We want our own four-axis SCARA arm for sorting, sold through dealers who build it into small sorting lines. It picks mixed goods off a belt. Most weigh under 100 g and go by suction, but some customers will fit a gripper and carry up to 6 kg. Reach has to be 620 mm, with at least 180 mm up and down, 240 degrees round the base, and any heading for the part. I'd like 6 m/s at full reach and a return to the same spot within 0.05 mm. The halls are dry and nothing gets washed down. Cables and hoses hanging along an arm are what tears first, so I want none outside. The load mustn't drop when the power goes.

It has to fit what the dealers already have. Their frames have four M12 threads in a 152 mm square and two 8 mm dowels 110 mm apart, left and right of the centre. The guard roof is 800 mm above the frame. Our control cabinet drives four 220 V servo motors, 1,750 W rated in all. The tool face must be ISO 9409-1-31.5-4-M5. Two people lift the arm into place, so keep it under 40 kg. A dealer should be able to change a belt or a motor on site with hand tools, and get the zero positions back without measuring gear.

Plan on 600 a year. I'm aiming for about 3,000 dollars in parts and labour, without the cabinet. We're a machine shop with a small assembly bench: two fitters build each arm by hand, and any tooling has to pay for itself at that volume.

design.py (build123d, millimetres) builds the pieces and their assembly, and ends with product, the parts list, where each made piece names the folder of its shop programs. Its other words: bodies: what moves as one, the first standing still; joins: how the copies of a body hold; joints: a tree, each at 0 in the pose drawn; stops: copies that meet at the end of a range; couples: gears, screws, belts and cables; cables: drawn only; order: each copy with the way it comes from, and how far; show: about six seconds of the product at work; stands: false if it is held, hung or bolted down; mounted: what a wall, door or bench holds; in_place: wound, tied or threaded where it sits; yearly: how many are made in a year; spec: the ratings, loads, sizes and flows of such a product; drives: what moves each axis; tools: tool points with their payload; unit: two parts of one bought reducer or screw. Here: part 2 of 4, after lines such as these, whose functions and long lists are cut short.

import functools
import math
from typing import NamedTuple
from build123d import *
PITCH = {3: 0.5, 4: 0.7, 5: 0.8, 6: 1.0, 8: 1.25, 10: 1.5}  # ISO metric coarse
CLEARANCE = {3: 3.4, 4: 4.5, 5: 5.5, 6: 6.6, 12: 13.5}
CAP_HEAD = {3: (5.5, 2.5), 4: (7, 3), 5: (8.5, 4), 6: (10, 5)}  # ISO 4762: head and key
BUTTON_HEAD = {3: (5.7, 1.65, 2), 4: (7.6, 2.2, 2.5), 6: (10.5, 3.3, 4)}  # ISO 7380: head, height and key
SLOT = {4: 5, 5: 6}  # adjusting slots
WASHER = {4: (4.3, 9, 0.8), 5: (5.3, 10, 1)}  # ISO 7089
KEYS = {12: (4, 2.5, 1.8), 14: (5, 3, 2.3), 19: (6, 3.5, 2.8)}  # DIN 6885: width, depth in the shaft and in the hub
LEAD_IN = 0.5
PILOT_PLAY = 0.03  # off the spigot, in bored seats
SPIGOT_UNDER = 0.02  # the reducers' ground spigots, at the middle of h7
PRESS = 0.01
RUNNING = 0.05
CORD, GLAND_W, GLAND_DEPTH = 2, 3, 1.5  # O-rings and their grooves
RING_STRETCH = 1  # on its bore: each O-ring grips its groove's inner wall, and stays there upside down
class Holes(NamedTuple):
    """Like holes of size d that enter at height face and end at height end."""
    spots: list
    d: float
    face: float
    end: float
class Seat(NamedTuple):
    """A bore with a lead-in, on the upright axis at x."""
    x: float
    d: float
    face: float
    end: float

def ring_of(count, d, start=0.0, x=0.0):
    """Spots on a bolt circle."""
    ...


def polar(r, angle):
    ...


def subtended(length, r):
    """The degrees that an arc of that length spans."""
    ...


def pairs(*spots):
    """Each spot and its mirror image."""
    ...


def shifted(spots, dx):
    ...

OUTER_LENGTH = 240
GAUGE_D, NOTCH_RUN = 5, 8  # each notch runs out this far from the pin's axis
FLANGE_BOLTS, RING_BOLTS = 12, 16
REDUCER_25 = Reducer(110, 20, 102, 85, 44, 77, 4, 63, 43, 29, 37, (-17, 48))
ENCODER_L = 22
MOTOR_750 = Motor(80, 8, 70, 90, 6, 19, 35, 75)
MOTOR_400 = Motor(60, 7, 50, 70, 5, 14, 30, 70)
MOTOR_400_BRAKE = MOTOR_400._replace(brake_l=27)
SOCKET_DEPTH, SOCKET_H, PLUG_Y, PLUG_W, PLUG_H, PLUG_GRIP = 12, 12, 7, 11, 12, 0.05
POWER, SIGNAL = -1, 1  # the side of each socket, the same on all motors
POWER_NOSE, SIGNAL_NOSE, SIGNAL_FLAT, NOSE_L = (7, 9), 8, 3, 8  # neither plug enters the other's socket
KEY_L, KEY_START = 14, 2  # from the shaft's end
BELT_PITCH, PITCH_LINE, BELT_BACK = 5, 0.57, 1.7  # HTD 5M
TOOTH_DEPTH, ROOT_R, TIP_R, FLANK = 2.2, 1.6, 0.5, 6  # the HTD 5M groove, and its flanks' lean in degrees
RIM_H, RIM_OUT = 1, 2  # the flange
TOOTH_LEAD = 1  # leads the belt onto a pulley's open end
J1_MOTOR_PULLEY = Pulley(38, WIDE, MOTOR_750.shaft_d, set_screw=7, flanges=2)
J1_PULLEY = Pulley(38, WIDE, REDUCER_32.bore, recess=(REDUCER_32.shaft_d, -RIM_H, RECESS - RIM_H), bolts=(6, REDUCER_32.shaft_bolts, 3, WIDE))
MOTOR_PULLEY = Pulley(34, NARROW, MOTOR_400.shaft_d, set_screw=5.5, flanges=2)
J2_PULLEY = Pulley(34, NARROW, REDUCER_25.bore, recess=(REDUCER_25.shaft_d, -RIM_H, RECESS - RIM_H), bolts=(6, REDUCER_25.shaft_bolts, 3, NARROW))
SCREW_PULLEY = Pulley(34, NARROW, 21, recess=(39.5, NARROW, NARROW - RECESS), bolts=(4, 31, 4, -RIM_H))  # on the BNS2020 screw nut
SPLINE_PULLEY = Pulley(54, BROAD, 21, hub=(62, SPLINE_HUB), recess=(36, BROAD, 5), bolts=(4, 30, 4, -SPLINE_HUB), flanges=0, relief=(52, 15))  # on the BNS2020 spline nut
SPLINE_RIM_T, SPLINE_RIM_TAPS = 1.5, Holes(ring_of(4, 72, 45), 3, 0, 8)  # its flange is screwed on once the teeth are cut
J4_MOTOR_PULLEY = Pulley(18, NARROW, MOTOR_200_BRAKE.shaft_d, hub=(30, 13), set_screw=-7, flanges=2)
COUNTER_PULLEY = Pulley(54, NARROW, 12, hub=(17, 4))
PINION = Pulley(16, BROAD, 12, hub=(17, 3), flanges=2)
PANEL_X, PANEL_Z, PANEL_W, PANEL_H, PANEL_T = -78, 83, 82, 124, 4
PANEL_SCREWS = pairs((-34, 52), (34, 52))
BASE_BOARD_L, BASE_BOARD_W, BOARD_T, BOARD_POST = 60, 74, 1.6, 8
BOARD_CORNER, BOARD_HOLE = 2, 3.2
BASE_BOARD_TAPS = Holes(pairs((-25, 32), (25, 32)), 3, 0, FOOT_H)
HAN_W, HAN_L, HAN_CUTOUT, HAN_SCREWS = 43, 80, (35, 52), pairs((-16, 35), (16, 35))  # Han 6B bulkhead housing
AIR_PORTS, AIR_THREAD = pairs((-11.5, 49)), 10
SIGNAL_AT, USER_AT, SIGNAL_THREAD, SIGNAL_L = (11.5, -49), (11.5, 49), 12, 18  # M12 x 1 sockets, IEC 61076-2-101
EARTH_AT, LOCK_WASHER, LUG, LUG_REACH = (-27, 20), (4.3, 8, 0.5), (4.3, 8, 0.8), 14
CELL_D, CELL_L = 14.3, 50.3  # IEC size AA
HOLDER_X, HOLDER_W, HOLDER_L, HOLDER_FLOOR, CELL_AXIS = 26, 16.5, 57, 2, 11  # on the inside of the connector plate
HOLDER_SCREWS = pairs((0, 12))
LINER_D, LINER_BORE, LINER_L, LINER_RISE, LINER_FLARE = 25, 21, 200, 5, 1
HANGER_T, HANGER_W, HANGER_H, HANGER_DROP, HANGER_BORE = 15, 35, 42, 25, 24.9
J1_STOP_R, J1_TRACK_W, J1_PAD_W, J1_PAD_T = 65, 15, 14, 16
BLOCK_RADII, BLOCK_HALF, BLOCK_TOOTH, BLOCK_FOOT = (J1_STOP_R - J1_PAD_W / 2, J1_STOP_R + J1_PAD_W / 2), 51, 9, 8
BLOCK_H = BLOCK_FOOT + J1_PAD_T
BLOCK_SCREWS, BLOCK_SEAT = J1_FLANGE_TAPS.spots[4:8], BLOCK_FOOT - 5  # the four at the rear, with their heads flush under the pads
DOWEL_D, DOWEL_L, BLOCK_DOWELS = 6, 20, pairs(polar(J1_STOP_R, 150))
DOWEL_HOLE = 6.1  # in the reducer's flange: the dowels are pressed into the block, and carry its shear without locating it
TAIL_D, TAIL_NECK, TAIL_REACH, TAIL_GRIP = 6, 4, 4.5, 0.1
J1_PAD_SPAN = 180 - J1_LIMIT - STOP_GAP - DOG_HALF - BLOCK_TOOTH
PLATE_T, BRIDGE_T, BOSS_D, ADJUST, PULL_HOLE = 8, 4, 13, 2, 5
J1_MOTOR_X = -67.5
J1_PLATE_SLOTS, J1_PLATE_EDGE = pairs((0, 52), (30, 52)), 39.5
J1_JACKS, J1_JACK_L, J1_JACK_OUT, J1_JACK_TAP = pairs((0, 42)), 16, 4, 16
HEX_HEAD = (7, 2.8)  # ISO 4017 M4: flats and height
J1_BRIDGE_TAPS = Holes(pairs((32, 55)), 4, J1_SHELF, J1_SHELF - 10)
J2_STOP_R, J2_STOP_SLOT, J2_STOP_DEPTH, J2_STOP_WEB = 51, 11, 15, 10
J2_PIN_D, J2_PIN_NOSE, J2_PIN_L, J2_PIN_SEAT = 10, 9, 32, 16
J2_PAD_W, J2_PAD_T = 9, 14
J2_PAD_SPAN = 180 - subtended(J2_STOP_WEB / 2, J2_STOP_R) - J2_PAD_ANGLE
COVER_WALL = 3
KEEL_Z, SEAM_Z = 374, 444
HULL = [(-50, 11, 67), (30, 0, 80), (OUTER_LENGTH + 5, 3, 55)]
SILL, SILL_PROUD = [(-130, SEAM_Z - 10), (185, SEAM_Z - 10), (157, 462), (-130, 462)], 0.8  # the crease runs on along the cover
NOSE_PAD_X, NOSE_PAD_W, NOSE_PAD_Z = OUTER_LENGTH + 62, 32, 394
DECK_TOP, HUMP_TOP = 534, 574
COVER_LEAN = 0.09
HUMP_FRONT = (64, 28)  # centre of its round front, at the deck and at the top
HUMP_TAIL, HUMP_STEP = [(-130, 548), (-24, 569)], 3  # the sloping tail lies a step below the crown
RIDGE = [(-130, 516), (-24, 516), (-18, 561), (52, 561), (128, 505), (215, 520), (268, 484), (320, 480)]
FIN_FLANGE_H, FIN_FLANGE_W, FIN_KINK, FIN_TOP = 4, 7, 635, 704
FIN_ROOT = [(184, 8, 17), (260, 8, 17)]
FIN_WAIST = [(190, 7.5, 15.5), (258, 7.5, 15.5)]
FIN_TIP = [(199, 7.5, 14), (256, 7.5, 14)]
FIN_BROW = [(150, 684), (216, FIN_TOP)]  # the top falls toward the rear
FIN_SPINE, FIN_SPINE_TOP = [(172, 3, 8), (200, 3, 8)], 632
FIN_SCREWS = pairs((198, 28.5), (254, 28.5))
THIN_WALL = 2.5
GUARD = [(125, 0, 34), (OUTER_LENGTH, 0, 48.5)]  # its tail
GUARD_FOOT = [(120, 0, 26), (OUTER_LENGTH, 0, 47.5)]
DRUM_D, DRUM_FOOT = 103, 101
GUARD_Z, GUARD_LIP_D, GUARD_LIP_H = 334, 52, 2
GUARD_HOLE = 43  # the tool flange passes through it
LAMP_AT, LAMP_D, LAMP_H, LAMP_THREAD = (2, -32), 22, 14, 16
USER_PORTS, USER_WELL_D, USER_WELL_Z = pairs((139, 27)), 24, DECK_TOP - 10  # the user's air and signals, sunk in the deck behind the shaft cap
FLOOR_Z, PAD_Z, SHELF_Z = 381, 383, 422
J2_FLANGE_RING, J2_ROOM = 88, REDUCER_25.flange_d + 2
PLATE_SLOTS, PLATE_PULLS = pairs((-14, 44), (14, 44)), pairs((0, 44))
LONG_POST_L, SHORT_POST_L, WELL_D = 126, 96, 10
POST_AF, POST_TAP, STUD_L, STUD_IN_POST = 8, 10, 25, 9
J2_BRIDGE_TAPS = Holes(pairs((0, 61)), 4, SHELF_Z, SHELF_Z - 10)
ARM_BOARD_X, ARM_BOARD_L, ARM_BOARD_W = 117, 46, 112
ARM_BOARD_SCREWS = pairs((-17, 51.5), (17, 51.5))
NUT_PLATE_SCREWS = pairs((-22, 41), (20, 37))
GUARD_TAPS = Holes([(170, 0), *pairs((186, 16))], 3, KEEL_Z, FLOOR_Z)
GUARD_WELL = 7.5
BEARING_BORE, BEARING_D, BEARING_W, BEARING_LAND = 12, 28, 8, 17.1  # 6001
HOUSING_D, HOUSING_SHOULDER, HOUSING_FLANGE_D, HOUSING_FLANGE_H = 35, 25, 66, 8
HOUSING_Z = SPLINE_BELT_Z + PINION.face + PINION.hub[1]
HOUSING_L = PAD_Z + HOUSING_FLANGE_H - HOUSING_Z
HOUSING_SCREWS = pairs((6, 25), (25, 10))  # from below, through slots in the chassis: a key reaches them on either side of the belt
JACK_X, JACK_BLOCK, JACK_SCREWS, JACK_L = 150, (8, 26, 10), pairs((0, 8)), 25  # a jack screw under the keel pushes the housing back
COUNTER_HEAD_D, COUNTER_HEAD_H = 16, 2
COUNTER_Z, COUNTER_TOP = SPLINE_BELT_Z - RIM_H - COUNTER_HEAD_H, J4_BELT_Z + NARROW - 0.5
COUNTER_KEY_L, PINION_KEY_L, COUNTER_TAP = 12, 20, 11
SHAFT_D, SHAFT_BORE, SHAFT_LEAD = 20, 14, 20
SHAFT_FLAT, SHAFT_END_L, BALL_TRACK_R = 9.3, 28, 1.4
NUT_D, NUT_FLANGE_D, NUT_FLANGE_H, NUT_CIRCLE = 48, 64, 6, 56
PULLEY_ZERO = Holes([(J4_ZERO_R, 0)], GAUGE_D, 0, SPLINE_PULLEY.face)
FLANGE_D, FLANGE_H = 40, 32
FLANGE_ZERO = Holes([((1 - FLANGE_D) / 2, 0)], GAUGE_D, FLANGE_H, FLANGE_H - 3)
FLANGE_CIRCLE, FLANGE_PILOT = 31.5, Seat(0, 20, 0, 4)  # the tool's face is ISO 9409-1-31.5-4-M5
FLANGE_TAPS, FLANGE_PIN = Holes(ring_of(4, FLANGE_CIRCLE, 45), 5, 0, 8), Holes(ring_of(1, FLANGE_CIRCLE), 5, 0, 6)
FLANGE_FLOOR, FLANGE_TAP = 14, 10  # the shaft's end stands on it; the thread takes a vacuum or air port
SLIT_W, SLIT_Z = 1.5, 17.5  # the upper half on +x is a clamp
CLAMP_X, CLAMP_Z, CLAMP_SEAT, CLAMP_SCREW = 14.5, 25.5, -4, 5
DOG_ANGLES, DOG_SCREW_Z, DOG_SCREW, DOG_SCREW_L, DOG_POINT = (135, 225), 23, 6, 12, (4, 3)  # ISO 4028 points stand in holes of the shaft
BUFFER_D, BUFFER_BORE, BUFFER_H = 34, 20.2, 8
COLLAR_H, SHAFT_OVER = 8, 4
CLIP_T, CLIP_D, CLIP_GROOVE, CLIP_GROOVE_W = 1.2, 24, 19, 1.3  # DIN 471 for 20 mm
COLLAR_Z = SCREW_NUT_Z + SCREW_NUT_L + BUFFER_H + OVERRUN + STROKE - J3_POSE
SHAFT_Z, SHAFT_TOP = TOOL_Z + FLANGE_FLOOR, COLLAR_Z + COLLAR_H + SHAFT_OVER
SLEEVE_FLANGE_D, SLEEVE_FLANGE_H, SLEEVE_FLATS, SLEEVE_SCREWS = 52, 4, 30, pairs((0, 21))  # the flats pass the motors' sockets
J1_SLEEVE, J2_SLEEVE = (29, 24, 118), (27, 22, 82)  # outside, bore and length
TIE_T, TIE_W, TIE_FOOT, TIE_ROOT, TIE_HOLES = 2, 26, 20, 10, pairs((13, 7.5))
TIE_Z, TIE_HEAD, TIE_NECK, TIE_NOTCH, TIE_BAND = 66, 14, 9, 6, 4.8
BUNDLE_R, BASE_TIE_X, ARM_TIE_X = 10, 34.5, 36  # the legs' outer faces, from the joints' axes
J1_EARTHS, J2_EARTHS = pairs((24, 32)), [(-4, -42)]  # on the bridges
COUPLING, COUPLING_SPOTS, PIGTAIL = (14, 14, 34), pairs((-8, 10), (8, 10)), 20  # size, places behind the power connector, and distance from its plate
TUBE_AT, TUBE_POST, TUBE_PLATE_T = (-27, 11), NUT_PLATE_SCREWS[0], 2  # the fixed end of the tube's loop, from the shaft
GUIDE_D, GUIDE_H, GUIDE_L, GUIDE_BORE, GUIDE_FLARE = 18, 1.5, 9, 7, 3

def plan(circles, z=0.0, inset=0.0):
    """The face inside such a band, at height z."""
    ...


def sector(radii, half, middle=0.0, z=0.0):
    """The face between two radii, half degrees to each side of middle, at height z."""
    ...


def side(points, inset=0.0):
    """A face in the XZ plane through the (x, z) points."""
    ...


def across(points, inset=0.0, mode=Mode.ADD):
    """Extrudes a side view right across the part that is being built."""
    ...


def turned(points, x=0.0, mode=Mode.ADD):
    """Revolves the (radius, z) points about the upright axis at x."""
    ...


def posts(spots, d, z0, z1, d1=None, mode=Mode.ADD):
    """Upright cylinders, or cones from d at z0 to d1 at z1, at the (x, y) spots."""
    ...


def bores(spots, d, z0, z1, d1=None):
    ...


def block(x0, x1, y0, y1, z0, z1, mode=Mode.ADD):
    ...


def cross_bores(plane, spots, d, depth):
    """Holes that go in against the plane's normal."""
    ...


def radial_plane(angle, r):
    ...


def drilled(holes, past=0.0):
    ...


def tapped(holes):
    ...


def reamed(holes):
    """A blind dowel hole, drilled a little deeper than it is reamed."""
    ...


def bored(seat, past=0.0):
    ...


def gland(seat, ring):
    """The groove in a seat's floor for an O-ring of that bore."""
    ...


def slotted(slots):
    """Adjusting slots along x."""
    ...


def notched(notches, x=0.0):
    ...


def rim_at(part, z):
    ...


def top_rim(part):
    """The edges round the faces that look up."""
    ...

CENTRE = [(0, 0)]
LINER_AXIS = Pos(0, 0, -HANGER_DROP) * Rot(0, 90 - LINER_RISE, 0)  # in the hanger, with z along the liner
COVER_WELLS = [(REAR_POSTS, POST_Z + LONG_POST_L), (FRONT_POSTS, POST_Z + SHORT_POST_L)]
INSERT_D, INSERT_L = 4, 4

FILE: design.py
@functools.cache
def cover_body(wall=0.0):
    """The arm cover: a proud lower band up to the ridge, a front deck, and a hump over the motors."""
    def lean(z):
        return wall + (z - SEAM_Z) * COVER_LEAN
    with BuildPart() as deck:
        loft([plan(HULL, z, lean(z) + 3) for z in (SEAM_Z + 20, DECK_TOP - wall)], ruled=True)
        fillet(rim_at(deck, DECK_TOP - wall), 5.5 - wall)
    with BuildPart() as hump:
        run = (HUMP_FRONT[0] - HUMP_FRONT[1]) / (HUMP_TOP - DECK_TOP)
        loft([plan([HULL[0], (HUMP_FRONT[0] + run * (DECK_TOP - z) - wall * 0.35, 0, 75)], z, lean(z) + 2) for z in (DECK_TOP - 25, HUMP_TOP - wall)], ruled=True)
        fillet(rim_at(hump, HUMP_TOP - wall), 9 - wall)
        (x0, z0), (x1, z1) = HUMP_TAIL
        across([(x0, z0 - wall), (x1 + wall, z1 - wall), (x1 + wall + 2 * HUMP_STEP, 2 * HUMP_TOP - z1 - wall), (x0, FIN_TOP)], mode=Mode.SUBTRACT)
    with BuildPart() as sill:
        loft([plan(HULL, z, lean(z) - SILL_PROUD) for z in (SEAM_Z, DECK_TOP)], ruled=True)
        across(SILL, mode=Mode.INTERSECT)
    with BuildPart() as body:
        loft([plan(HULL, z, lean(z)) for z in (SEAM_Z - bool(wall), HUMP_TOP)], ruled=True)
        across([*RIDGE, (RIDGE[-1][0], 400), (RIDGE[0][0], 400)], wall, Mode.INTERSECT)
        add(deck.part)
        add(hump.part)
        for spots, z in COVER_WELLS:
            bores(spots, WELL_D + wall * 1.6, z + COVER_WALL - wall, HUMP_TOP + 1, WELL_D + wall * 1.6 + 2)
        bores(USER_PORTS, USER_WELL_D + 2 * wall, USER_WELL_Z - wall, DECK_TOP + 0.5, USER_WELL_D + 2 * wall + 1)
        if wall:
            bores(FIN_SCREWS, 7.6, DECK_TOP - 7, DECK_TOP, 8)
        else:
            add(sill.part)
    return body.part


@functools.cache
def cover_openings():
    """Pins and shut-offs of the mould's cavity."""
    with BuildPart() as openings:
        loft([plan(FIN_ROOT, DECK_TOP - 5, 3.6), plan(FIN_ROOT, DECK_TOP + 1, 3.2)], ruled=True)
        posts(FIN_SCREWS, INSERT_D, DECK_TOP - INSERT_L - 1, DECK_TOP + 1)
        for spot, thread in zip(USER_PORTS, (AIR_THREAD, SIGNAL_THREAD)):
            posts([spot], thread + 0.3, USER_WELL_Z - COVER_WALL - 1, USER_WELL_Z + 1)
        posts([LAMP_AT], LAMP_THREAD + 0.3, HUMP_TOP - 5, HUMP_TOP + 1)
        for spots, z in COVER_WELLS:
            posts(spots, CLEARANCE[4], z - 1, z + COVER_WALL + 1)
    return openings.part


def make_arm_cover():
    with BuildPart() as cover:
        add(cover_body())
        add(cover_body(COVER_WALL), mode=Mode.SUBTRACT)
        add(cover_openings(), mode=Mode.SUBTRACT)
    return cover.part


@functools.cache
def fin_body(wall=0.0):
    """The shaft cap: a narrow fin in which the air tube loops, with a spine down its back."""
    root = DECK_TOP + (-1 if wall else 1)
    (x0, z0), (x1, z1) = FIN_BROW
    view = side([(x0, SEAM_Z), (x0, z0), (x1, z1), (NOSE_PAD_X, z1), (NOSE_PAD_X, SEAM_Z)], wall)
    view = view.fillet_2d(100 - wall, view.vertices().sort_by_distance((x1, 0, z1))[:1])
    with BuildPart() as spine:
        loft([plan(FIN_SPINE, root, wall), plan(FIN_SPINE, FIN_SPINE_TOP - wall, wall + 2)], ruled=True)
        fillet(rim_at(spine, FIN_SPINE_TOP - wall), 4 - wall)
    with BuildPart() as body:
        loft([plan(FIN_ROOT, root, wall), plan(FIN_WAIST, FIN_KINK, wall), plan(FIN_TIP, FIN_TOP + 1, wall)])
        extrude(view, amount=150, dir=(0, 1, 0), both=True, mode=Mode.INTERSECT)
        fillet(top_rim(body), 6 - wall)
        add(spine.part)
        if not wall:
            loft([plan(FIN_ROOT, DECK_TOP, -FIN_FLANGE_W - 0.4), plan(FIN_ROOT, DECK_TOP + FIN_FLANGE_H, -FIN_FLANGE_W)], ruled=True)
            bores(FIN_SCREWS, CLEARANCE[3], DECK_TOP - 1, DECK_TOP + FIN_FLANGE_H, CLEARANCE[3] + 0.2)
    return body.part


def make_shaft_cap():
    with BuildPart() as cap:
        add(fin_body())
        add(fin_body(THIN_WALL), mode=Mode.SUBTRACT)
    return cap.part


@functools.cache
def guard_body(wall=0.0):
    """The red collar under the nose: a drum round the spline pulley, and a tail along the last J4 belt."""
    nose, floor, rim = [(OUTER_LENGTH, 0)], GUARD_Z + wall, KEEL_Z + bool(wall)
    with BuildPart() as drum:
        posts(nose, DRUM_FOOT - 2 * wall, floor, rim, DRUM_D - 2 * wall)
        fillet(rim_at(drum, floor), 7 - wall)
    with BuildPart() as body:
        loft([plan(GUARD_FOOT, floor, wall), plan(GUARD, rim, wall)], ruled=True)
        fillet(rim_at(body, floor), 7 - wall)
        add(drum.part)
        if not wall:
            posts(nose, GUARD_LIP_D - 2, GUARD_Z - GUARD_LIP_H, GUARD_Z, GUARD_LIP_D)
        bores(GUARD_TAPS.spots, GUARD_WELL + 1.4 + 1.6 * wall, GUARD_Z - 1, KEEL_Z + (2 if wall else -THIN_WALL), GUARD_WELL + 1.6 * wall)
    return body.part


@functools.cache
def guard_openings():
    with BuildPart() as openings:
        posts([(OUTER_LENGTH, 0)], GUARD_HOLE + 0.4, GUARD_Z - GUARD_LIP_H - 1, GUARD_Z + THIN_WALL + 1, GUARD_HOLE)
        posts(GUARD_TAPS.spots, CLEARANCE[3], KEEL_Z - THIN_WALL - 1, KEEL_Z)
    return openings.part


def make_belt_guard():
    with BuildPart() as guard:
        add(guard_body())
        add(guard_body(THIN_WALL), mode=Mode.SUBTRACT)
        add(guard_openings(), mode=Mode.SUBTRACT)
    return guard.part


# ================================================================ plates and brackets
def motor_taps(motor):
    return Holes(ring_of(4, motor.bolts, 45), motor.bolt, PLATE_T, 0)


J1_PLATE_PLAN = [(-30.8, 30.8, 9), (0, 52, 8), (J1_PLATE_EDGE - 8.5, 52, 8.5)]
PLATE_PLAN = [(-24.7, 25, 5.3), (-15.5, 44, 7), (15.5, 44, 7), (24.7, 25, 5.3)]
NUT_PLATE_PLAN = [(-24, 41, 6.5), (-1, 41, 6), (20, 37, 6), (25, 12, 8)]
NUT_PLATE_RING = Holes(ring_of(6, NUT_CIRCLE, 30), 4, PLATE_T, 0)


def motor_plate(circles, motor, slots, screw):
    """Slides in its slots to tension the belt"""
    with BuildPart() as plate:
        extrude(plan(circles), amount=PLATE_T, dir=(0, 0, 1))
        slotted(Holes(slots, SLOT[screw], PLATE_T, 0))
        bored(Seat(0, motor.pilot, PLATE_T, 0))
        drilled(motor_taps(motor))
    return plate.part


J1_JACK_PLANE = Plane((J1_PLATE_EDGE, 0, PLATE_T / 2), x_dir=(0, 0, -1), z_dir=(1, 0, 0))


def make_j1_motor_plate():
    """Two jack bolts in its front edge are backed out against the bridge, by a spanner from above, to tension the belt"""
    with BuildPart() as plate:
        add(motor_plate(J1_PLATE_PLAN, MOTOR_750, J1_PLATE_SLOTS, 5))
        cross_bores(J1_JACK_PLANE, J1_JACKS, 4, J1_JACK_TAP)
        cross_bores(J1_JACK_PLANE, J1_JACKS, 4 - PITCH[4], J1_JACK_TAP + 3 * PITCH[4])
    return plate.part


def make_motor_plate():
    """A spring balance hooks into the two pull holes to set the belt's tension"""
    with BuildPart() as plate:
        add(motor_plate(PLATE_PLAN, MOTOR_400, PLATE_SLOTS, 4))
        bores(PLATE_PULLS, PULL_HOLE, 0, PLATE_T)
    return plate.part


def make_jack_block():
    """Hangs under the keel; its screw pushes the bearing housing back to tension the last J4 belt"""
    length, width, height = JACK_BLOCK
    with BuildPart() as bar:
        block(-length / 2, length / 2, -width / 2, width / 2, 0, height)
        bores(JACK_SCREWS, CLEARANCE[4], 0, height)
        cross_bores(Plane.YZ.offset(length / 2), [(0, height / 2)], 4, length)
    return bar.part


def make_nut_plate():
    """Carries the ball screw nut. It floats on its screws, so that the shaft lines it up with the spline nut before they are tightened"""
    with BuildPart() as plate:
        extrude(plan(NUT_PLATE_PLAN), amount=PLATE_T, dir=(0, 0, 1))
        bored(Seat(0, NUT_D, PLATE_T, 0))
        drilled(NUT_PLATE_RING)
        bores(NUT_PLATE_SCREWS, SLOT[4], 0, PLATE_T)
    return plate.part


ARM_TIE_SCREWS = shifted(TIE_HOLES, ARM_TIE_X)
J1_BRIDGE_THREADS = SLEEVE_SCREWS + J1_EARTHS + ARM_TIE_SCREWS
J2_BRIDGE_THREADS = SLEEVE_SCREWS + J2_EARTHS + [(y, x) for x, y in ARM_TIE_SCREWS]


def bridge(circles, screws, sleeve, taps):
    """Hangs a cable sleeve in the reducer's bore, and carries a tie plate and the link's earth points"""
    with BuildPart() as plate:
        extrude(plan(circles), amount=BRIDGE_T, dir=(0, 0, 1))
        bores(CENTRE, sleeve[0] + 0.6, 0, BRIDGE_T)
        bores(screws.spots, CLEARANCE[4], 0, BRIDGE_T)
        bores(taps, 4, 0, BRIDGE_T)
    return plate.part


def make_j1_bridge():
    rear = J1_MOTOR_X + J1_PLATE_EDGE + J1_JACK_OUT + HEX_HEAD[1]  # the jack bolts' heads bear on this edge
    return bridge([(rear + 3, J1_JACKS[0][1] + 4, 3), (*J1_BRIDGE_TAPS.spots[0], 7), (50, 12, 8)], J1_BRIDGE_TAPS, J1_SLEEVE, J1_BRIDGE_THREADS)


def make_j2_bridge():
    return bridge([(-14, 38, 10), (*J2_BRIDGE_TAPS.spots[0], 5.5), (14, 38, 10)], J2_BRIDGE_TAPS, J2_SLEEVE, J2_BRIDGE_THREADS)


def sleeve_profile(d, bore, length):
    r, inner = d / 2, bore / 2
    return [(inner + 1, -length), (r - LEAD_IN, -length), (r, LEAD_IN - length), (r, 0), (SLEEVE_FLANGE_D / 2, 0), (SLEEVE_FLANGE_D / 2, SLEEVE_FLANGE_H),
            (inner + 1, SLEEVE_FLANGE_H), (inner, SLEEVE_FLANGE_H - 1), (inner, 1 - length)]


def sleeve(sizes):
    """Keeps the harness off the spinning wave generator"""
    with BuildPart() as tube:
        turned(sleeve_profile(*sizes))
        block(-SLEEVE_FLATS / 2, SLEEVE_FLATS / 2, -SLEEVE_FLANGE_D, SLEEVE_FLANGE_D, -sizes[2], SLEEVE_FLANGE_H, Mode.INTERSECT)
        bores(SLEEVE_SCREWS, CLEARANCE[4], 0, SLEEVE_FLANGE_H)
    return tube.part


def make_j1_sleeve():
    return sleeve(J1_SLEEVE)


def make_j2_sleeve():
    return sleeve(J2_SLEEVE)


def make_harness_liner():
    """Keeps the twisting harness off the cored walls of the beam, and from being thrown about in it"""
    r, inner = LINER_D / 2, LINER_BORE / 2
    with BuildPart() as tube:
        turned([(inner + LINER_FLARE, 0), (r, 0), (r, LINER_L), (inner + LINER_FLARE, LINER_L), (inner, LINER_L - LINER_FLARE), (inner, LINER_FLARE)])
    return tube.part


def make_liner_hanger():
    """The lug's screw draws it up against the beam's roof"""
    with BuildPart() as hanger:
        block(-HANGER_T / 2, HANGER_T / 2, -HANGER_W / 2, HANGER_W / 2, -HANGER_H, 0)
        cross_bores(Plane(LINER_AXIS).offset(HANGER_T), CENTRE, HANGER_BORE, 2 * HANGER_T)
        bores(CENTRE, 6, -HANGER_DROP, 0)
    return hanger.part


TIE_EDGE = [(TIE_W / 2, TIE_ROOT), (TIE_HEAD / 2, TIE_Z - TIE_NOTCH / 2), (TIE_NECK / 2, TIE_Z - TIE_NOTCH / 2), (TIE_NECK / 2, TIE_Z + TIE_NOTCH / 2),
            (TIE_HEAD / 2, TIE_Z + TIE_NOTCH / 2), (TIE_HEAD / 2, TIE_Z + TIE_HEAD / 2)]  # the leg's edge, as (y, z)


def make_tie_plate():
    """The harness is tied to the neck of its tall leg"""
    top, edge = TIE_EDGE[-1][1], [(TIE_W / 2, 0), *TIE_EDGE]
    with BuildPart() as plate:
        with BuildSketch(Plane.XZ) as section:
            Polygon((0, 0), (TIE_FOOT, 0), (TIE_FOOT, TIE_T), (TIE_T, TIE_T), (TIE_T, top), (0, top), align=None)
            fillet(section.vertices().sort_by_distance((0, 0, 0))[0], 2 * TIE_T)
            fillet(section.vertices().sort_by_distance((TIE_T, TIE_T, 0))[0], TIE_T)
        extrude(amount=TIE_W / 2, both=True)
        with BuildSketch(Plane.YZ):
            Polygon(*edge, *[(-y, z) for y, z in reversed(edge)], align=None)
        extrude(amount=TIE_FOOT, mode=Mode.INTERSECT)
        bores(TIE_HOLES, CLEARANCE[4], 0, TIE_T)
    return plate.part


TUBE_PLATE_L = math.dist(TUBE_POST, TUBE_AT)


def make_tube_plate():
    """Stands on a post, and holds the fitting from which the tube's loop rises"""
    with BuildPart() as plate:
        extrude(plan([(0, 0, 5), (TUBE_PLATE_L, 0, 8.5)]), amount=TUBE_PLATE_T, dir=(0, 0, 1))
        bores(CENTRE, CLEARANCE[4], 0, TUBE_PLATE_T)
        bores([(TUBE_PLATE_L, 0)], AIR_THREAD + 0.5, 0, TUBE_PLATE_T)
    return plate.part

def make_connector_plate():
    with BuildPart() as plate:
        with BuildSketch():
            RectangleRounded(PANEL_W, PANEL_H, 5)
            RectangleRounded(*HAN_CUTOUT, 2, mode=Mode.SUBTRACT)
        extrude(amount=PANEL_T)
        bores(PANEL_SCREWS, CLEARANCE[4], 0, PANEL_T)
        bores([*HAN_SCREWS, EARTH_AT], 4, 0, PANEL_T)
        bores(AIR_PORTS, AIR_THREAD + 0.5, 0, PANEL_T)
        bores(shifted(HOLDER_SCREWS, HOLDER_X), 3, 0, PANEL_T)
        bores([SIGNAL_AT, USER_AT], SIGNAL_THREAD + 0.5, 0, PANEL_T)
    return plate.part


BLOCK_HOLES = Holes([(y, -x) for x, y in BLOCK_SCREWS], CLEARANCE[5], BLOCK_FOOT, 0)
BLOCK_SINKS = Holes(BLOCK_HOLES.spots, CAP_HEAD[5][0] + 0.5, BLOCK_FOOT, BLOCK_SEAT)
BLOCK_PINS = Holes([(y, -x) for x, y in BLOCK_DOWELS], DOWEL_D - 2 * PRESS, BLOCK_FOOT, 0)  # by an undersize dowel reamer


def pad_tail(grip=0.0):
    """The keyhole that holds a J1 pad, behind its root, which lies on +x."""
    with BuildSketch() as tail:
        with Locations((J1_STOP_R, -TAIL_REACH)):
            Circle((TAIL_D + grip) / 2)
            Rectangle(TAIL_NECK + grip, TAIL_REACH + 1, align=(Align.CENTER, Align.MIN))
    return tail.sketch


def make_j1_stop_block():
    """An arc about the J1 axis, here on +y. Two dowels key it to the reducer's flange, and four of the flange's screws hold it down"""
    with BuildPart() as stop:
        extrude(sector(BLOCK_RADII, BLOCK_HALF, 90), amount=BLOCK_FOOT, dir=(0, 0, 1))
        extrude(sector(BLOCK_RADII, BLOCK_TOOTH, 90), amount=BLOCK_H, dir=(0, 0, 1))
        keyhole = Pos(0, 0, BLOCK_FOOT) * Rot(0, 0, 90 + BLOCK_TOOTH) * pad_tail()
        for face in (keyhole, keyhole.mirror(Plane.YZ)):
            extrude(face, amount=J1_PAD_T, dir=(0, 0, 1), mode=Mode.SUBTRACT)
        for holes in (BLOCK_HOLES, BLOCK_SINKS, BLOCK_PINS):
            drilled(holes)
    return stop.part


def stop_pad(r, width, span, height):
    """An arc about its joint's axis, square at the end on +x and round at the other."""
    straight = span - subtended(width / 2, r)
    with BuildPart() as pad:
        extrude(sector((r - width / 2, r + width / 2), straight / 2, straight / 2), amount=height, dir=(0, 0, 1))
        posts([polar(r, straight)], width, 0, height)
    return pad.part


def make_j1_stop_pad():
    """Its round nose enters the dog's hollow flank"""
    with BuildPart() as pad:
        add(stop_pad(J1_STOP_R, J1_PAD_W, J1_PAD_SPAN, J1_PAD_T))
        extrude(pad_tail(TAIL_GRIP), amount=J1_PAD_T)
    return pad.part


def make_j2_stop_pad():
    """Its round end lies in the slot's, and it has room to bulge by nearly a third"""
    return stop_pad(J2_STOP_R, J2_PAD_W, J2_PAD_SPAN, J2_PAD_T)


J2_SHANK_R, J2_NOSE_R = (J2_PIN_D - PILOT_PLAY) / 2, J2_PIN_NOSE / 2
J2_PIN_PROFILE = [(0, 0), (J2_SHANK_R - LEAD_IN, 0), (J2_SHANK_R, LEAD_IN), (J2_SHANK_R, J2_PIN_SEAT), (J2_NOSE_R, J2_PIN_SEAT + 1),
                  (J2_NOSE_R, J2_PIN_L - LEAD_IN), (J2_NOSE_R - LEAD_IN, J2_PIN_L), (0, J2_PIN_L)]


def make_j2_stop_pin():
    """Slips into the neck with retaining compound. Its thinner nose bends before a casting gives"""
    with BuildPart() as pin:
        turned(J2_PIN_PROFILE)
    return pin.part


def hexagon(across_flats, height):
    with BuildSketch() as section:
        RegularPolygon(across_flats / 2, 6, major_radius=False)
    extrude(section.sketch, amount=height)


def post(length):
    """Hexagon bar, tapped at both ends"""
    with BuildPart() as bar:
        hexagon(POST_AF, length)
        tapped(Holes(CENTRE, 4, 0, POST_TAP))
        tapped(Holes(CENTRE, 4, length, length - POST_TAP))
    return bar.part


def make_long_post():
    return post(LONG_POST_L)


def make_short_post():
    return post(SHORT_POST_L)


def board(length, width, screws):
    with BuildPart() as pcb:
        with BuildSketch():
            RectangleRounded(length, width, BOARD_CORNER)
        extrude(amount=BOARD_T)
        bores(screws, BOARD_HOLE, 0, BOARD_T)
    return pcb.part


def make_battery_board():
    """Fuses both 24 V feeds, makes the J1 encoder's 5 V, and backs up the four absolute encoders from the cell"""
    return board(BASE_BOARD_L, BASE_BOARD_W, BASE_BOARD_TAPS.spots)


def make_arm_board():
    """Makes 5 V for three encoders, and parts the signal trunk to them, the two brakes and their release button"""
    return board(ARM_BOARD_L, ARM_BOARD_W, ARM_BOARD_SCREWS)


# ================================================================ pulleys and the countershaft
def pulley_profile(p):
    """The turned blank, as (radius, z)."""
    inner, rim, under = p.bore / 2, p.r + RIM_OUT, -RIM_H if p.flanges else 0
    low, high = -p.hub[1] if p.hub else under, p.face + (RIM_H if p.flanges == 2 else 0)
    outside = [(p.hub[0] / 2, low), (p.hub[0] / 2, under)] if p.hub else []
    outside += [(rim, under), (rim, 0), (p.r, 0)] if p.flanges else [(p.r, 0)]
    outside += [(p.r, p.face), (rim, p.face), (rim, high)] if p.flanges == 2 else [(p.r, high - TOOTH_LEAD), (p.r - TOOTH_LEAD, high)]
    ends = []
    for face, way in ((high, -1), (low, 1)):
        if not p.recess:
            ends.append([(inner + LEAD_IN, face), (inner, face + way * LEAD_IN)])
        elif p.recess[1] == face:
            r, floor = p.recess[0] / 2, p.recess[2]
            wider, mouth = ([(p.relief[0] / 2, face), (p.relief[0] / 2, p.relief[1])], p.relief[1]) if p.relief else ([], face)
            ends.append([*wider, (r + LEAD_IN, mouth), (r, mouth + way * LEAD_IN), (r, floor), (inner, floor)])
        else:
            ends.append([(inner, face)])
    return outside + ends[0] + ends[1][::-1]


def pulley_bolts(p):
    """The holes and their counterbores."""
    count, circle, size, face = p.bolts
    spots, way = ring_of(count, circle), -1 if face > 0 else 1
    return Holes(spots, CLEARANCE[size], face, p.recess[2]), Holes(spots, CAP_HEAD[size][0] + 0.5, face, face + way * (size + 0.2))


def groove_flank(p):
    """The +y side of the groove on +x: where the root arc ends, where the flank ends, and where the tip radius meets the land."""
    root = Vector(p.r - TOOTH_DEPTH + ROOT_R, 0)
    along, square = Vector(*polar(1, FLANK)), Vector(*polar(1, FLANK + 90))
    start = root + square * (ROOT_R + TIP_R)
    length = math.sqrt((p.r - TIP_R) ** 2 - start.dot(square) ** 2) - start.dot(along)
    tip = start + along * length
    return [(v.X, v.Y) for v in (root + square * ROOT_R, tip - square * TIP_R, tip.normalized() * p.r)]


def tooth_gaps(p):
    foot, shoulder, land = groove_flank(p)
    with BuildSketch(mode=Mode.PRIVATE) as gap:
        with BuildLine():
            Line(foot, shoulder)
            RadiusArc(shoulder, land, -TIP_R)
            Polyline(land, (p.r + 1, land[1]), (p.r + 1, 0))
            mirror(about=Plane.XZ)
            ThreePointArc(foot, (p.r - TOOTH_DEPTH, 0), (foot[0], -foot[1]))
        make_face()
    with BuildSketch() as gaps:
        with PolarLocations(0, p.teeth):
            add(gap.sketch)
    return gaps.sketch


def pulley(p):
    with BuildPart() as wheel:
        turned(pulley_profile(p))
        extrude(tooth_gaps(p), amount=p.face, dir=(0, 0, 1), mode=Mode.SUBTRACT)
        if p.bolts:
            for holes in pulley_bolts(p):
                drilled(holes)
        else:
            width, _, depth = KEYS[p.bore]
            block(0, p.bore / 2 + depth, -width / 2, width / 2, -20, p.face + RIM_H, Mode.SUBTRACT)
        if p.set_screw:
            cross_bores(Plane.YZ.offset(p.r + RIM_OUT), [(0, p.set_screw)], 4, p.r + RIM_OUT)
    return wheel.part


def make_j1_motor_pulley():
    return pulley(J1_MOTOR_PULLEY)


def make_j1_pulley():
    return pulley(J1_PULLEY)


def make_motor_pulley():
    return pulley(MOTOR_PULLEY)


def make_j2_pulley():
    return pulley(J2_PULLEY)


def make_screw_pulley():
    return pulley(SCREW_PULLEY)


def make_spline_pulley():
    with BuildPart() as wheel:
        add(pulley(SPLINE_PULLEY))
        tapped(SPLINE_RIM_TAPS)
        drilled(PULLEY_ZERO)
    return wheel.part


def make_spline_pulley_flange():
    with BuildPart() as flange:
        add(ring(SPLINE_PULLEY.hub[0] + 0.4, 2 * (SPLINE_PULLEY.r + RIM_OUT), SPLINE_RIM_T))
        bores(SPLINE_RIM_TAPS.spots, CLEARANCE[3], 0, SPLINE_RIM_T)
        bores(PULLEY_ZERO.spots, CLEARANCE[GAUGE_D], 0, SPLINE_RIM_T)
    return flange.part


def make_pinion():
    return pulley(PINION)


def make_j4_motor_pulley():
    return pulley(J4_MOTOR_PULLEY)


def make_counter_pulley():
    return pulley(COUNTER_PULLEY)


COUNTER_L = COUNTER_TOP - COUNTER_Z
COUNTER_KEY_Z, PINION_KEY_Z = COUNTER_L - COUNTER_KEY_L, COUNTER_HEAD_H + KEY_START
COUNTER_KEY_W, COUNTER_KEY_DEPTH, _ = KEYS[BEARING_BORE]
COUNTER_KEYSEATS = [(PINION_KEY_Z, PINION_KEY_L), (COUNTER_KEY_Z - COUNTER_KEY_W / 2, COUNTER_KEY_L + COUNTER_KEY_W)]  # start and length; the upper one runs out of the shaft's end
COUNTER_PROFILE = [(0, 0), (COUNTER_HEAD_D / 2 - LEAD_IN, 0), (COUNTER_HEAD_D / 2, LEAD_IN), (COUNTER_HEAD_D / 2, COUNTER_HEAD_H), (BEARING_BORE / 2, COUNTER_HEAD_H),
                   (BEARING_BORE / 2, COUNTER_L - LEAD_IN), (BEARING_BORE / 2 - LEAD_IN, COUNTER_L), (0, COUNTER_L)]
COUNTER_END_TAP = Holes(CENTRE, 4, COUNTER_L, COUNTER_L - COUNTER_TAP)


def keyseat(d, z0, length):
    """A round-ended seat on the +x side of an upright shaft."""
    width, depth, _ = KEYS[d]
    with BuildSketch(Plane.YZ.offset(d / 2 - depth)) as seat:
        with Locations((0, z0 + length / 2)):
            SlotOverall(length, width, rotation=90)
    return seat.sketch


def make_countershaft():
    """The end screw draws pulley, bearings, spacer and pinion against its head."""
    with BuildPart() as shaft:
        turned(COUNTER_PROFILE)
        for z, length in COUNTER_KEYSEATS:
            extrude(keyseat(BEARING_BORE, z, length), amount=5, mode=Mode.SUBTRACT)
        tapped(COUNTER_END_TAP)
    return shaft.part


HOUSING_FLANGE_Z, HOUSING_SEAT_R = PAD_Z - HOUSING_Z, (BEARING_D - PRESS) / 2
HOUSING_PROFILE = [(HOUSING_SEAT_R + LEAD_IN, 0), (HOUSING_D / 2 - LEAD_IN, 0), (HOUSING_D / 2, LEAD_IN), (HOUSING_D / 2, HOUSING_FLANGE_Z), (HOUSING_FLANGE_D / 2, HOUSING_FLANGE_Z),
                   (HOUSING_FLANGE_D / 2, HOUSING_L), (HOUSING_SEAT_R + LEAD_IN, HOUSING_L), (HOUSING_SEAT_R, HOUSING_L - LEAD_IN), (HOUSING_SEAT_R, HOUSING_L - BEARING_W), (HOUSING_SHOULDER / 2, HOUSING_L - BEARING_W),
                   (HOUSING_SHOULDER / 2, BEARING_W), (HOUSING_SEAT_R, BEARING_W), (HOUSING_SEAT_R, LEAD_IN)]
HOUSING_TAPS = Holes(HOUSING_SCREWS, 4, HOUSING_L, HOUSING_FLANGE_Z)


def make_bearing_housing():
    with BuildPart() as housing:
        turned(HOUSING_PROFILE)
        drilled(HOUSING_TAPS)
    return housing.part


def ring(bore, d, h):
    with BuildPart() as piece:
        posts(CENTRE, d, 0, h)
        bores(CENTRE, bore, 0, h)
    return piece.part


SPACER = (BEARING_BORE + 0.1, 16, HOUSING_L - 2 * BEARING_W)
END_WASHER = (CLEARANCE[4], 18, 3)


def make_bearing_spacer():
    return ring(*SPACER)


def make_end_washer():
    return ring(*END_WASHER)


# ================================================================ on the shaft
COLLAR_PROFILE = [(SHAFT_D / 2 + LEAD_IN, 0), (BUFFER_D / 2, 0), (BUFFER_D / 2, COLLAR_H - LEAD_IN), (BUFFER_D / 2 - LEAD_IN, COLLAR_H), (SHAFT_D / 2, COLLAR_H), (SHAFT_D / 2, LEAD_IN)]
FLANGE_OUTSIDE = [(FLANGE_D / 2 - LEAD_IN, 0), (FLANGE_D / 2, LEAD_IN), (FLANGE_D / 2, FLANGE_H - 1), (FLANGE_D / 2 - 1, FLANGE_H)]
FLANGE_BORE = [(SHAFT_D / 2 + LEAD_IN, FLANGE_H), (SHAFT_D / 2, FLANGE_H - LEAD_IN), (SHAFT_D / 2, FLANGE_FLOOR), (0, FLANGE_FLOOR)]
FLANGE_PROFILE = [(0, 0), *FLANGE_OUTSIDE, *FLANGE_BORE]
SET_ANGLES = (0, 90)
CLAMP_PLANE, CLAMP_NOTCH = Plane.XZ.offset(FLANGE_D / 2), CAP_HEAD[CLAMP_SCREW][0] + 0.5


def make_stop_collar():
    """Its square top bears on the circlip, which takes the blow; the set screws only keep it up there"""
    with BuildPart() as collar:
        turned(COLLAR_PROFILE)
        for angle in SET_ANGLES:
            cross_bores(radial_plane(angle, BUFFER_D / 2), [(0, COLLAR_H / 2)], 5, BUFFER_D / 2)
    return collar.part


def make_tool_flange():
    """A slit clamp grips the shaft without play, and two dog points clock it and keep it from ever sliding off."""
    r, clamp = FLANGE_D / 2, [(CLAMP_X, CLAMP_Z)]
    with BuildPart() as flange:
        turned(FLANGE_PROFILE)
        bored(FLANGE_PILOT)
        bores(CENTRE, FLANGE_TAP, 0, FLANGE_FLOOR)
        tapped(FLANGE_TAPS)
        reamed(FLANGE_PIN)
        notched(FLANGE_ZERO)
        block(0, r, -r, r, SLIT_Z, SLIT_Z + SLIT_W, Mode.SUBTRACT)
        block(0, r, -SLIT_W / 2, SLIT_W / 2, SLIT_Z, FLANGE_H, Mode.SUBTRACT)
        with BuildSketch(CLAMP_PLANE):
            with Locations((CLAMP_X + CLAMP_NOTCH / 2, CLAMP_Z)):
                SlotCenterToCenter(CLAMP_NOTCH, CLAMP_NOTCH)
        extrude(amount=-r - CLAMP_SEAT, mode=Mode.SUBTRACT)
        cross_bores(CLAMP_PLANE, clamp, CLEARANCE[CLAMP_SCREW], r)
        cross_bores(CLAMP_PLANE, clamp, CLAMP_SCREW, 2 * r)
        for angle in DOG_ANGLES:
            cross_bores(radial_plane(angle, r), [(0, DOG_SCREW_Z)], DOG_SCREW, r)
    return flange.part


GUIDE_R = SHAFT_BORE / 2 + 0.04  # pressed in
GUIDE_PROFILE = [(GUIDE_BORE / 2, -GUIDE_L), (GUIDE_R - LEAD_IN, -GUIDE_L), (GUIDE_R, LEAD_IN - GUIDE_L), (GUIDE_R, 0), (GUIDE_D / 2, 0), (GUIDE_D / 2, GUIDE_H),
                 (GUIDE_BORE / 2 + GUIDE_FLARE, GUIDE_H), (GUIDE_BORE / 2 + 1, GUIDE_H - GUIDE_FLARE), (GUIDE_BORE / 2, GUIDE_H - 2 * GUIDE_FLARE)]


def make_tube_guide():
    """A flared bush that turns round the tube in the shaft's mouth"""
    with BuildPart() as bush:
        turned(GUIDE_PROFILE)
    return bush.part


def make_stop_buffer():
    return ring(BUFFER_BORE, BUFFER_D, BUFFER_H)


# ================================================================ bought: fasteners and bearings
def hex_socket(key, z, depth):
    with BuildSketch(Plane.XY.offset(z - depth)) as socket:
        RegularPolygon(key / 2, 6, major_radius=False)
    extrude(socket.sketch, amount=depth, mode=Mode.SUBTRACT)


def shank(d, length):
    return [(0, -length), (0.39 * d, -length), (d / 2, 0.12 * d - length), (d / 2, 0)]


@functools.cache
def make_cap_screw(d, length):
    head, key = CAP_HEAD[d]
    with BuildPart() as screw:
        turned([*shank(d, length), (head / 2, 0), (head / 2, 0.9 * d), (0.45 * head, d), (0, d)])
        hex_socket(key, d, 0.55 * d)
    return screw.part


@functools.cache
def make_button_screw(d, length):
    head, height, key = BUTTON_HEAD[d]
    with BuildPart() as screw:
        with BuildSketch(Plane.XZ):
            with BuildLine():
                Polyline((0.21 * head, height), (0, height), *shank(d, length), (head / 2, 0), (head / 2, 0.15 * height))
                ThreePointArc((head / 2, 0.15 * height), (0.38 * head, 0.68 * height), (0.21 * head, height))
            make_face()
        revolve(axis=Axis.Z)
        hex_socket(key, height, 0.6 * height)
    return screw.part


@functools.cache
def make_set_screw(d, length):
    with BuildPart() as screw:
        turned([*shank(d, length), (0, 0)])
        hex_socket(d / 2, 0, 0.39 * length)
    return screw.part


@functools.cache
def make_jack_bolt(length):
    """ISO 4017 M4, threaded up to its head."""
    with BuildPart() as bolt:
        hexagon(*HEX_HEAD)
        turned([*shank(4, length), (0, 0)])
    return bolt.part


def make_dog_screw():
    """ISO 4028."""
    (point_d, point_l), r = DOG_POINT, DOG_SCREW / 2
    with BuildPart() as screw:
        turned([(0, -DOG_SCREW_L), (point_d / 2, -DOG_SCREW_L), (point_d / 2, point_l - DOG_SCREW_L), (r, point_l + 1 - DOG_SCREW_L), (r, 0), (0, 0)])
        hex_socket(r, 0, 3.5)
    return screw.part


def make_circlip():
    """DIN 471, with its two eyes on +x."""
    eyes = pairs((CLIP_D / 2, 3.2))
    with BuildPart() as clip:
        posts(CENTRE, CLIP_D, 0, CLIP_T)
        posts(eyes, 4, 0, CLIP_T)
        bores(CENTRE, CLIP_GROOVE, 0, CLIP_T)
        bores(eyes, 2, 0, CLIP_T)
        block(0, CLIP_D, -1, 1, 0, CLIP_T, Mode.SUBTRACT)
    return clip.part


@functools.cache
def make_washer(d):
    return ring(*WASHER[d])


@functools.cache
def make_dowel(d, length):
    with BuildPart() as pin:
        turned([(0, 0), (0.4 * d, 0), (d / 2, 0.1 * d), (d / 2, length - 0.1 * d), (0.4 * d, length), (0, length)])
    return pin.part


def make_insert():
    with BuildPart() as insert:
        posts(CENTRE, INSERT_D, -INSERT_L, 0)
        bores(CENTRE, 3, -INSERT_L, 0)
    return insert.part


def make_standoff(d, length, stud):
    """Hexagonal, male and female."""
    with BuildPart() as post:
        hexagon(CAP_HEAD[d][0], length)
        posts(CENTRE, d, -stud, 0)
        bores(CENTRE, d, length - 2 * d, length)
    return post.part


@functools.cache
def make_key(d, length):
    with BuildPart() as key:
        extrude(keyseat(d, 0, length), amount=KEYS[d][0])
    return key.part


def make_countershaft_key():
    """DIN 6885 B: square ends, so that its whole length bears in the short hub. The end washer keeps it in its seat."""
    floor = BEARING_BORE / 2 - COUNTER_KEY_DEPTH
    with BuildPart() as key:
        block(floor, floor + COUNTER_KEY_W, -COUNTER_KEY_W / 2, COUNTER_KEY_W / 2, 0, COUNTER_KEY_L)
    return key.part


def make_o_ring(bore):
    """As it lies in its groove, stretched."""
    with BuildPart() as seal:
        Torus((bore + RING_STRETCH + CORD) / 2, CORD / 2)
    return seal.part


def make_bearing_inner():
    return ring(BEARING_BORE, BEARING_LAND, BEARING_W)


def make_bearing_outer():
    return ring(BEARING_LAND + 0.1, BEARING_D, BEARING_W)


def make_stud():
    with BuildPart() as stud:
        turned([*shank(4, STUD_L), (0, 0)])
    return stud.part


def make_nut(d, across_flats, height):
    with BuildPart() as nut:
        hexagon(across_flats, height)
        bores(CENTRE, d, 0, height)
    return nut.part


def make_belt(first, second, span):
    """Lies on two pulleys, the second at x = span; its teeth are left out"""
    circles = sorted([(0, 0, first.r), (span, 0, second.r)])
    with BuildPart() as belt:
        extrude(plan(circles, 1, -BELT_BACK), amount=first.face - 2, dir=(0, 0, 1))
        extrude(plan(circles), amount=first.face, dir=(0, 0, 1), mode=Mode.SUBTRACT)
    return belt.part


def belt_name(first, second, span):
    small, large = sorted((first.r + PITCH_LINE, second.r + PITCH_LINE))
    lean = math.asin((large - small) / abs(span))
    length = 2 * abs(span) * math.cos(lean) + math.pi * (large + small) + 2 * lean * (large - small)
    return f"timing belt HTD {BELT_PITCH * round(length / BELT_PITCH)}-5M-{first.face - 2}"


# ================================================================ bought: reducers, motors and the screw-spline
def roller_track(u, gap):
    """The crossed roller bearing's vee, upward."""
    r, z = u.ring_d / 2 + gap, 0.66 * u.flange_h
    return [(r, z - 4), (r + 3, z), (r, z + 4)]


def make_flexspline(u):
    """Flange, outer race, cover and the thin silk-hat spline."""
    hub, spline, race = u.shaft_d / 2 + RUNNING, u.spline_d / 2, u.ring_d / 2 + RUNNING
    cover, flange = u.ring_d / 2 - 5, (u.flange_d - SPIGOT_UNDER) / 2
    with BuildPart() as piece:
        turned([(hub, -6), (cover, -6), (cover, 0), (flange, 0), (flange, u.flange_h), (race, u.flange_h), *roller_track(u, RUNNING)[::-1], (race, 7),
                (spline, 7), (spline, u.height - 10), (spline - 1, u.height - 10), (spline - 1, 6), (hub, 6)])
        bores(ring_of(FLANGE_BOLTS, u.flange_bolts, 15), CLEARANCE[u.bolt], 0, u.flange_h)
        if u is REDUCER_25:
            gland(Seat(0, u.flange_d, u.height, u.flange_h), J2_FLANGE_RING)
        else:
            bores(BLOCK_DOWELS, DOWEL_HOLE, u.flange_h - DOWEL_L + BLOCK_FOOT - 1, u.flange_h)
    return piece.part


def make_circular_spline(u):
    """The output: inner race, toothed ring and seal cover."""
    hub, spline, outer = u.shaft_d / 2 + RUNNING, u.spline_d / 2, (u.ring_d - SPIGOT_UNDER) / 2
    with BuildPart() as piece:
        turned([(spline + 2, 7 + RUNNING), (outer, 7 + RUNNING), *roller_track(u, -SPIGOT_UNDER / 2), (outer, u.height), (hub + 5, u.height), (hub + 5, u.height + 4), (hub, u.height + 4),
                (hub, u.height - 8), (spline + RUNNING, u.height - 8), (spline + RUNNING, u.height - 22), (spline + 2, u.height - 22)])
        bores(ring_of(RING_BOLTS, u.ring_bolts), u.bolt, u.height - 13, u.height)
    return piece.part


def wave_taps(u):
    end = max(u.shaft_ends, key=lambda z: abs(z - u.height / 2))
    return Holes(ring_of(6, u.shaft_bolts), 3, end, end - math.copysign(10, end))


def make_wave_generator(u):
    """The hollow input shaft with its cam and flexible bearing."""
    (z0, z1), r, cam = u.shaft_ends, (u.shaft_d - PILOT_PLAY) / 2, u.spline_d / 2 - 1 - RUNNING
    with BuildPart() as piece:
        posts(CENTRE, 2 * r, z0, z1)
        posts(CENTRE, 2 * cam, u.height - 19, u.height - 10.5)
        posts(CENTRE, u.shaft_d + 6, 6 + RUNNING, 9)
        posts(CENTRE, u.shaft_d + 6, u.height - 11, u.height - 8 - RUNNING)
        bores(CENTRE, u.bore, z0, z1)
        drilled(wave_taps(u))
    return piece.part


def motor_section(m, notched):
    with BuildSketch() as section:
        RectangleRounded(m.square, m.square, m.square / 9)
        if notched:
            with PolarLocations(m.bolts / 2 + 5, 4, 45):
                SlotCenterToCenter(10, CAP_HEAD[m.bolt][0] + 1.5, mode=Mode.SUBTRACT)
    return section.sketch


def plug_nose(way, grip=0.0):
    """Oblong for power, round with a flat for the encoder."""
    with BuildSketch() as nose:
        if way == POWER:
            RectangleRounded(POWER_NOSE[0] + grip, POWER_NOSE[1] + grip, 1)
        else:
            Circle((SIGNAL_NOSE + grip) / 2)
            split(bisect_by=Plane.YZ.offset(SIGNAL_FLAT), keep=Keep.BOTTOM)
    return nose.sketch


def make_motor_stator(m):
    """Flange, wound stator and bearings, with the sockets for power and encoder on +x."""
    z, face = m.stator_l - SOCKET_H, m.square / 2
    with BuildPart() as case:
        extrude(motor_section(m, False), amount=m.flange_h)
        extrude(motor_section(m, True), amount=m.stator_l)
        posts(CENTRE, m.pilot - PILOT_PLAY, -3, 0)
        bores(ring_of(4, m.bolts, 45), CLEARANCE[m.bolt], 0, m.flange_h)
        block(face - 1, face + SOCKET_DEPTH, -2 * PLUG_Y, 2 * PLUG_Y, z, m.stator_l)
        for way in (POWER, SIGNAL):
            extrude(Pos(face + SOCKET_DEPTH / 2, way * PLUG_Y, z) * plug_nose(way), amount=NOSE_L, mode=Mode.SUBTRACT)
        bores(CENTRE, m.shaft_d + 2 * RUNNING, -3, m.stator_l)
        bores(CENTRE, m.square / 2 + 1, 12, m.stator_l - 10)
    return case.part


def make_motor_rotor(m):
    """Keyed shaft, magnet rotor and encoder disc."""
    top, r = m.stator_l + m.brake_l, (m.shaft_d - PILOT_PLAY) / 2
    with BuildPart() as rotor:
        turned([(0, -m.shaft_l), (r - LEAD_IN, -m.shaft_l), (r, LEAD_IN - m.shaft_l), (r, top + 8), (0, top + 8)])
        posts(CENTRE, m.square / 2, 12 + RUNNING, m.stator_l - 10 - RUNNING)
        posts(CENTRE, 34, top + 7, top + 9)
        if m.brake_l:
            posts(CENTRE, 42, m.stator_l + 18, m.stator_l + 21)
        extrude(keyseat(m.shaft_d, key_z(m), KEY_L), amount=5, mode=Mode.SUBTRACT)
    return rotor.part


def key_z(m):
    return KEY_START - m.shaft_l + (0 if m is MOTOR_750 else 6)


def make_motor_brake():
    """Spring-applied, released by 24 V."""
    m = MOTOR_400_BRAKE
    with BuildPart() as brake:
        extrude(motor_section(m, True), amount=m.brake_l)
        posts([(m.square / 2 + 3, 0)], 10, 8, 18)
        bores(CENTRE, m.shaft_d + 1, 0, m.brake_l)
        bores(CENTRE, 44, 17.8, 21.2)
    return brake.part


def make_encoder():
    """The absolute encoder's cap, with its board."""
    with BuildPart() as cap:
        posts(CENTRE, 56, 0, ENCODER_L)
        fillet(rim_at(cap, ENCODER_L), 4)
        bores(CENTRE, 48, 0, 11)
        bores(CENTRE, 48, 12.6, ENCODER_L - 3)
        bores(CENTRE, 10, 10, 13)
    return cap.part


def make_motor_plug():
    """Four poles; its nose points up from z = 0."""
    with BuildPart() as plug:
        with BuildSketch():
            RectangleRounded(PLUG_W, PLUG_W + 2, 2)
        extrude(amount=-PLUG_H)
        extrude(plug_nose(POWER, PLUG_GRIP), amount=NOSE_L)
    return plug.part


def make_encoder_plug():
    """Seven poles in a screen."""
    with BuildPart() as plug:
        posts(CENTRE, PLUG_W, -PLUG_H, 0)
        extrude(plug_nose(SIGNAL, PLUG_GRIP), amount=NOSE_L)
    return plug.part


def make_screw_spline():
    """Hollow, with a right-hand ball track and three spline tracks from end to end; two holes for the flange, two flats and a groove for the collar."""
    r, start, length = SHAFT_D / 2 - 0.01, SHAFT_END_L + 4, SHAFT_TOP - SHAFT_Z
    flats, groove = COLLAR_Z + COLLAR_H / 2 - SHAFT_Z, length - SHAFT_OVER
    with BuildPart() as turn:
        with BuildLine() as path:
            Helix(SHAFT_LEAD, SHAFT_LEAD, r + 0.6)
        with BuildSketch(Plane.XZ):
            with Locations((r + 0.6, 0)):
                Circle(BALL_TRACK_R)
        sweep(path=path.line, is_frenet=True)
    with BuildPart() as shaft:
        turned([(SHAFT_BORE / 2, 0), (r - LEAD_IN, 0), (r, LEAD_IN), (r, groove), (CLIP_GROOVE / 2, groove), (CLIP_GROOVE / 2, groove + CLIP_GROOVE_W), (r, groove + CLIP_GROOVE_W),
                (r, length - LEAD_IN), (r - LEAD_IN, length), (SHAFT_BORE / 2, length)])
        for k in range(math.ceil((length - start) / SHAFT_LEAD)):
            add(Pos(0, 0, start + k * SHAFT_LEAD) * Rot(0, 0, 20) * turn.part, mode=Mode.SUBTRACT)
        bores(ring_of(3, 2 * r + 1.8, 60), 2 * BALL_TRACK_R, 0, length)
        for angle in DOG_ANGLES:
            cross_bores(radial_plane(angle, SHAFT_D / 2), [(0, DOG_SCREW_Z - FLANGE_FLOOR)], DOG_POINT[0] + 0.1, SHAFT_D / 2)
        for angle in SET_ANGLES:
            cross_bores(radial_plane(angle, SHAFT_D), [(0, flats)], 6, SHAFT_D - SHAFT_FLAT)
    return shaft.part


def nut_taps(p):
    return Holes(ring_of(*p.bolts[:2]), 4, 0, 9)


def nut_race(z0, z1, gap):
    r = 20.5 + gap
    return [(r, z0), (r, z0 + 4), (r + 1.5, z0 + 6), (r + 1.5, z1 - 6), (r, z1 - 4), (r, z1)]


def make_ball_nut(p, length, z0, z1):
    """The turning nut, with its pulley seat at z = 0 and the support bearing's inner race from z0 to z1."""
    seat, bore = (p.recess[0] - PILOT_PLAY) / 2, SHAFT_D / 2 + 0.02
    with BuildPart() as nut:
        turned([(bore, 0), (seat, 0), (seat, z0), *nut_race(z0, z1, 0), (seat, z1), (seat, length), (bore, length)])
        drilled(nut_taps(p))
    return nut.part


def make_nut_ring(z0, z1, flange):
    """The support bearing's flanged outer ring."""
    r = (NUT_D - PILOT_PLAY) / 2
    with BuildPart() as race:
        turned([*nut_race(z0, z1, RUNNING), (r, z1), (r, flange + NUT_FLANGE_H), (NUT_FLANGE_D / 2, flange + NUT_FLANGE_H), (NUT_FLANGE_D / 2, flange), (r, flange), (r, z0)])
        bores(NUT_PLATE_RING.spots, CLEARANCE[4], flange, flange + NUT_FLANGE_H)
    return race.part

# ================================================================ bought: connector, fittings, button and cup
def make_connector():
    """Han 6B bulkhead housing with its 20-pole power insert and locking levers."""
    with BuildPart() as housing:
        with BuildSketch():
            RectangleRounded(HAN_W, HAN_L, 5)
        extrude(amount=4)
        with BuildSketch():
            RectangleRounded(HAN_W - 2, 60, 6)
        extrude(amount=24)
        block(-17, 17, -22, 22, -12, 0)
        block(-17.5, 17.5, -26, 26, 14, 24, Mode.SUBTRACT)
        bores([(x, y) for x in range(-9, 10, 6) for y in range(-14, 15, 7)], 2.5, 8, 14)
        for way in (1, -1):
            for x in (-HAN_W / 2 - 0.5, HAN_W / 2 - 1.5):
                with BuildSketch(Plane.YZ.offset(x)):
                    with Locations((way * 25, 18)):
                        SlotCenterToCenter(20, 8, rotation=way * 25)
                extrude(amount=2)
        bores(HAN_SCREWS, CLEARANCE[4], 0, 4)
    return housing.part


def make_signal_socket():
    """M12 x 1, put through the plate from inside; its flange lies below z = 0."""
    r = SIGNAL_THREAD / 2
    with BuildPart() as socket:
        turned([(0, -12), (r, -12), (r, -3), (r + 2, -3), (r + 2, 0), (r, 0), (r, SIGNAL_L), (r - 1.5, SIGNAL_L), (r - 1.5, SIGNAL_L - 8), (0, SIGNAL_L - 8)])
    return socket.part


def make_lead_coupling():
    """A latched and screened plug and socket in a motor lead, drawn mated"""
    w, h, length = COUPLING
    with BuildPart() as coupling:
        Box(w, h, length)
        fillet(coupling.edges().filter_by(Axis.Z), 2)
        block(-w / 2 - 2, 0, -3, 3, -6, 6)
    return coupling.part


def make_cell_holder():
    """A springy trough along y, with a contact at each end and a twin lead"""
    with BuildPart() as holder:
        block(-HOLDER_W / 2, HOLDER_W / 2, -HOLDER_L / 2, HOLDER_L / 2, 0, CELL_AXIS + 2.5)
        cross_bores(Plane.XZ.offset(CELL_L / 2), [(0, CELL_AXIS)], CELL_D, CELL_L)
        bores(HOLDER_SCREWS, 7, HOLDER_FLOOR, CELL_AXIS)
        bores(HOLDER_SCREWS, CLEARANCE[3], 0, HOLDER_FLOOR)
    return holder.part
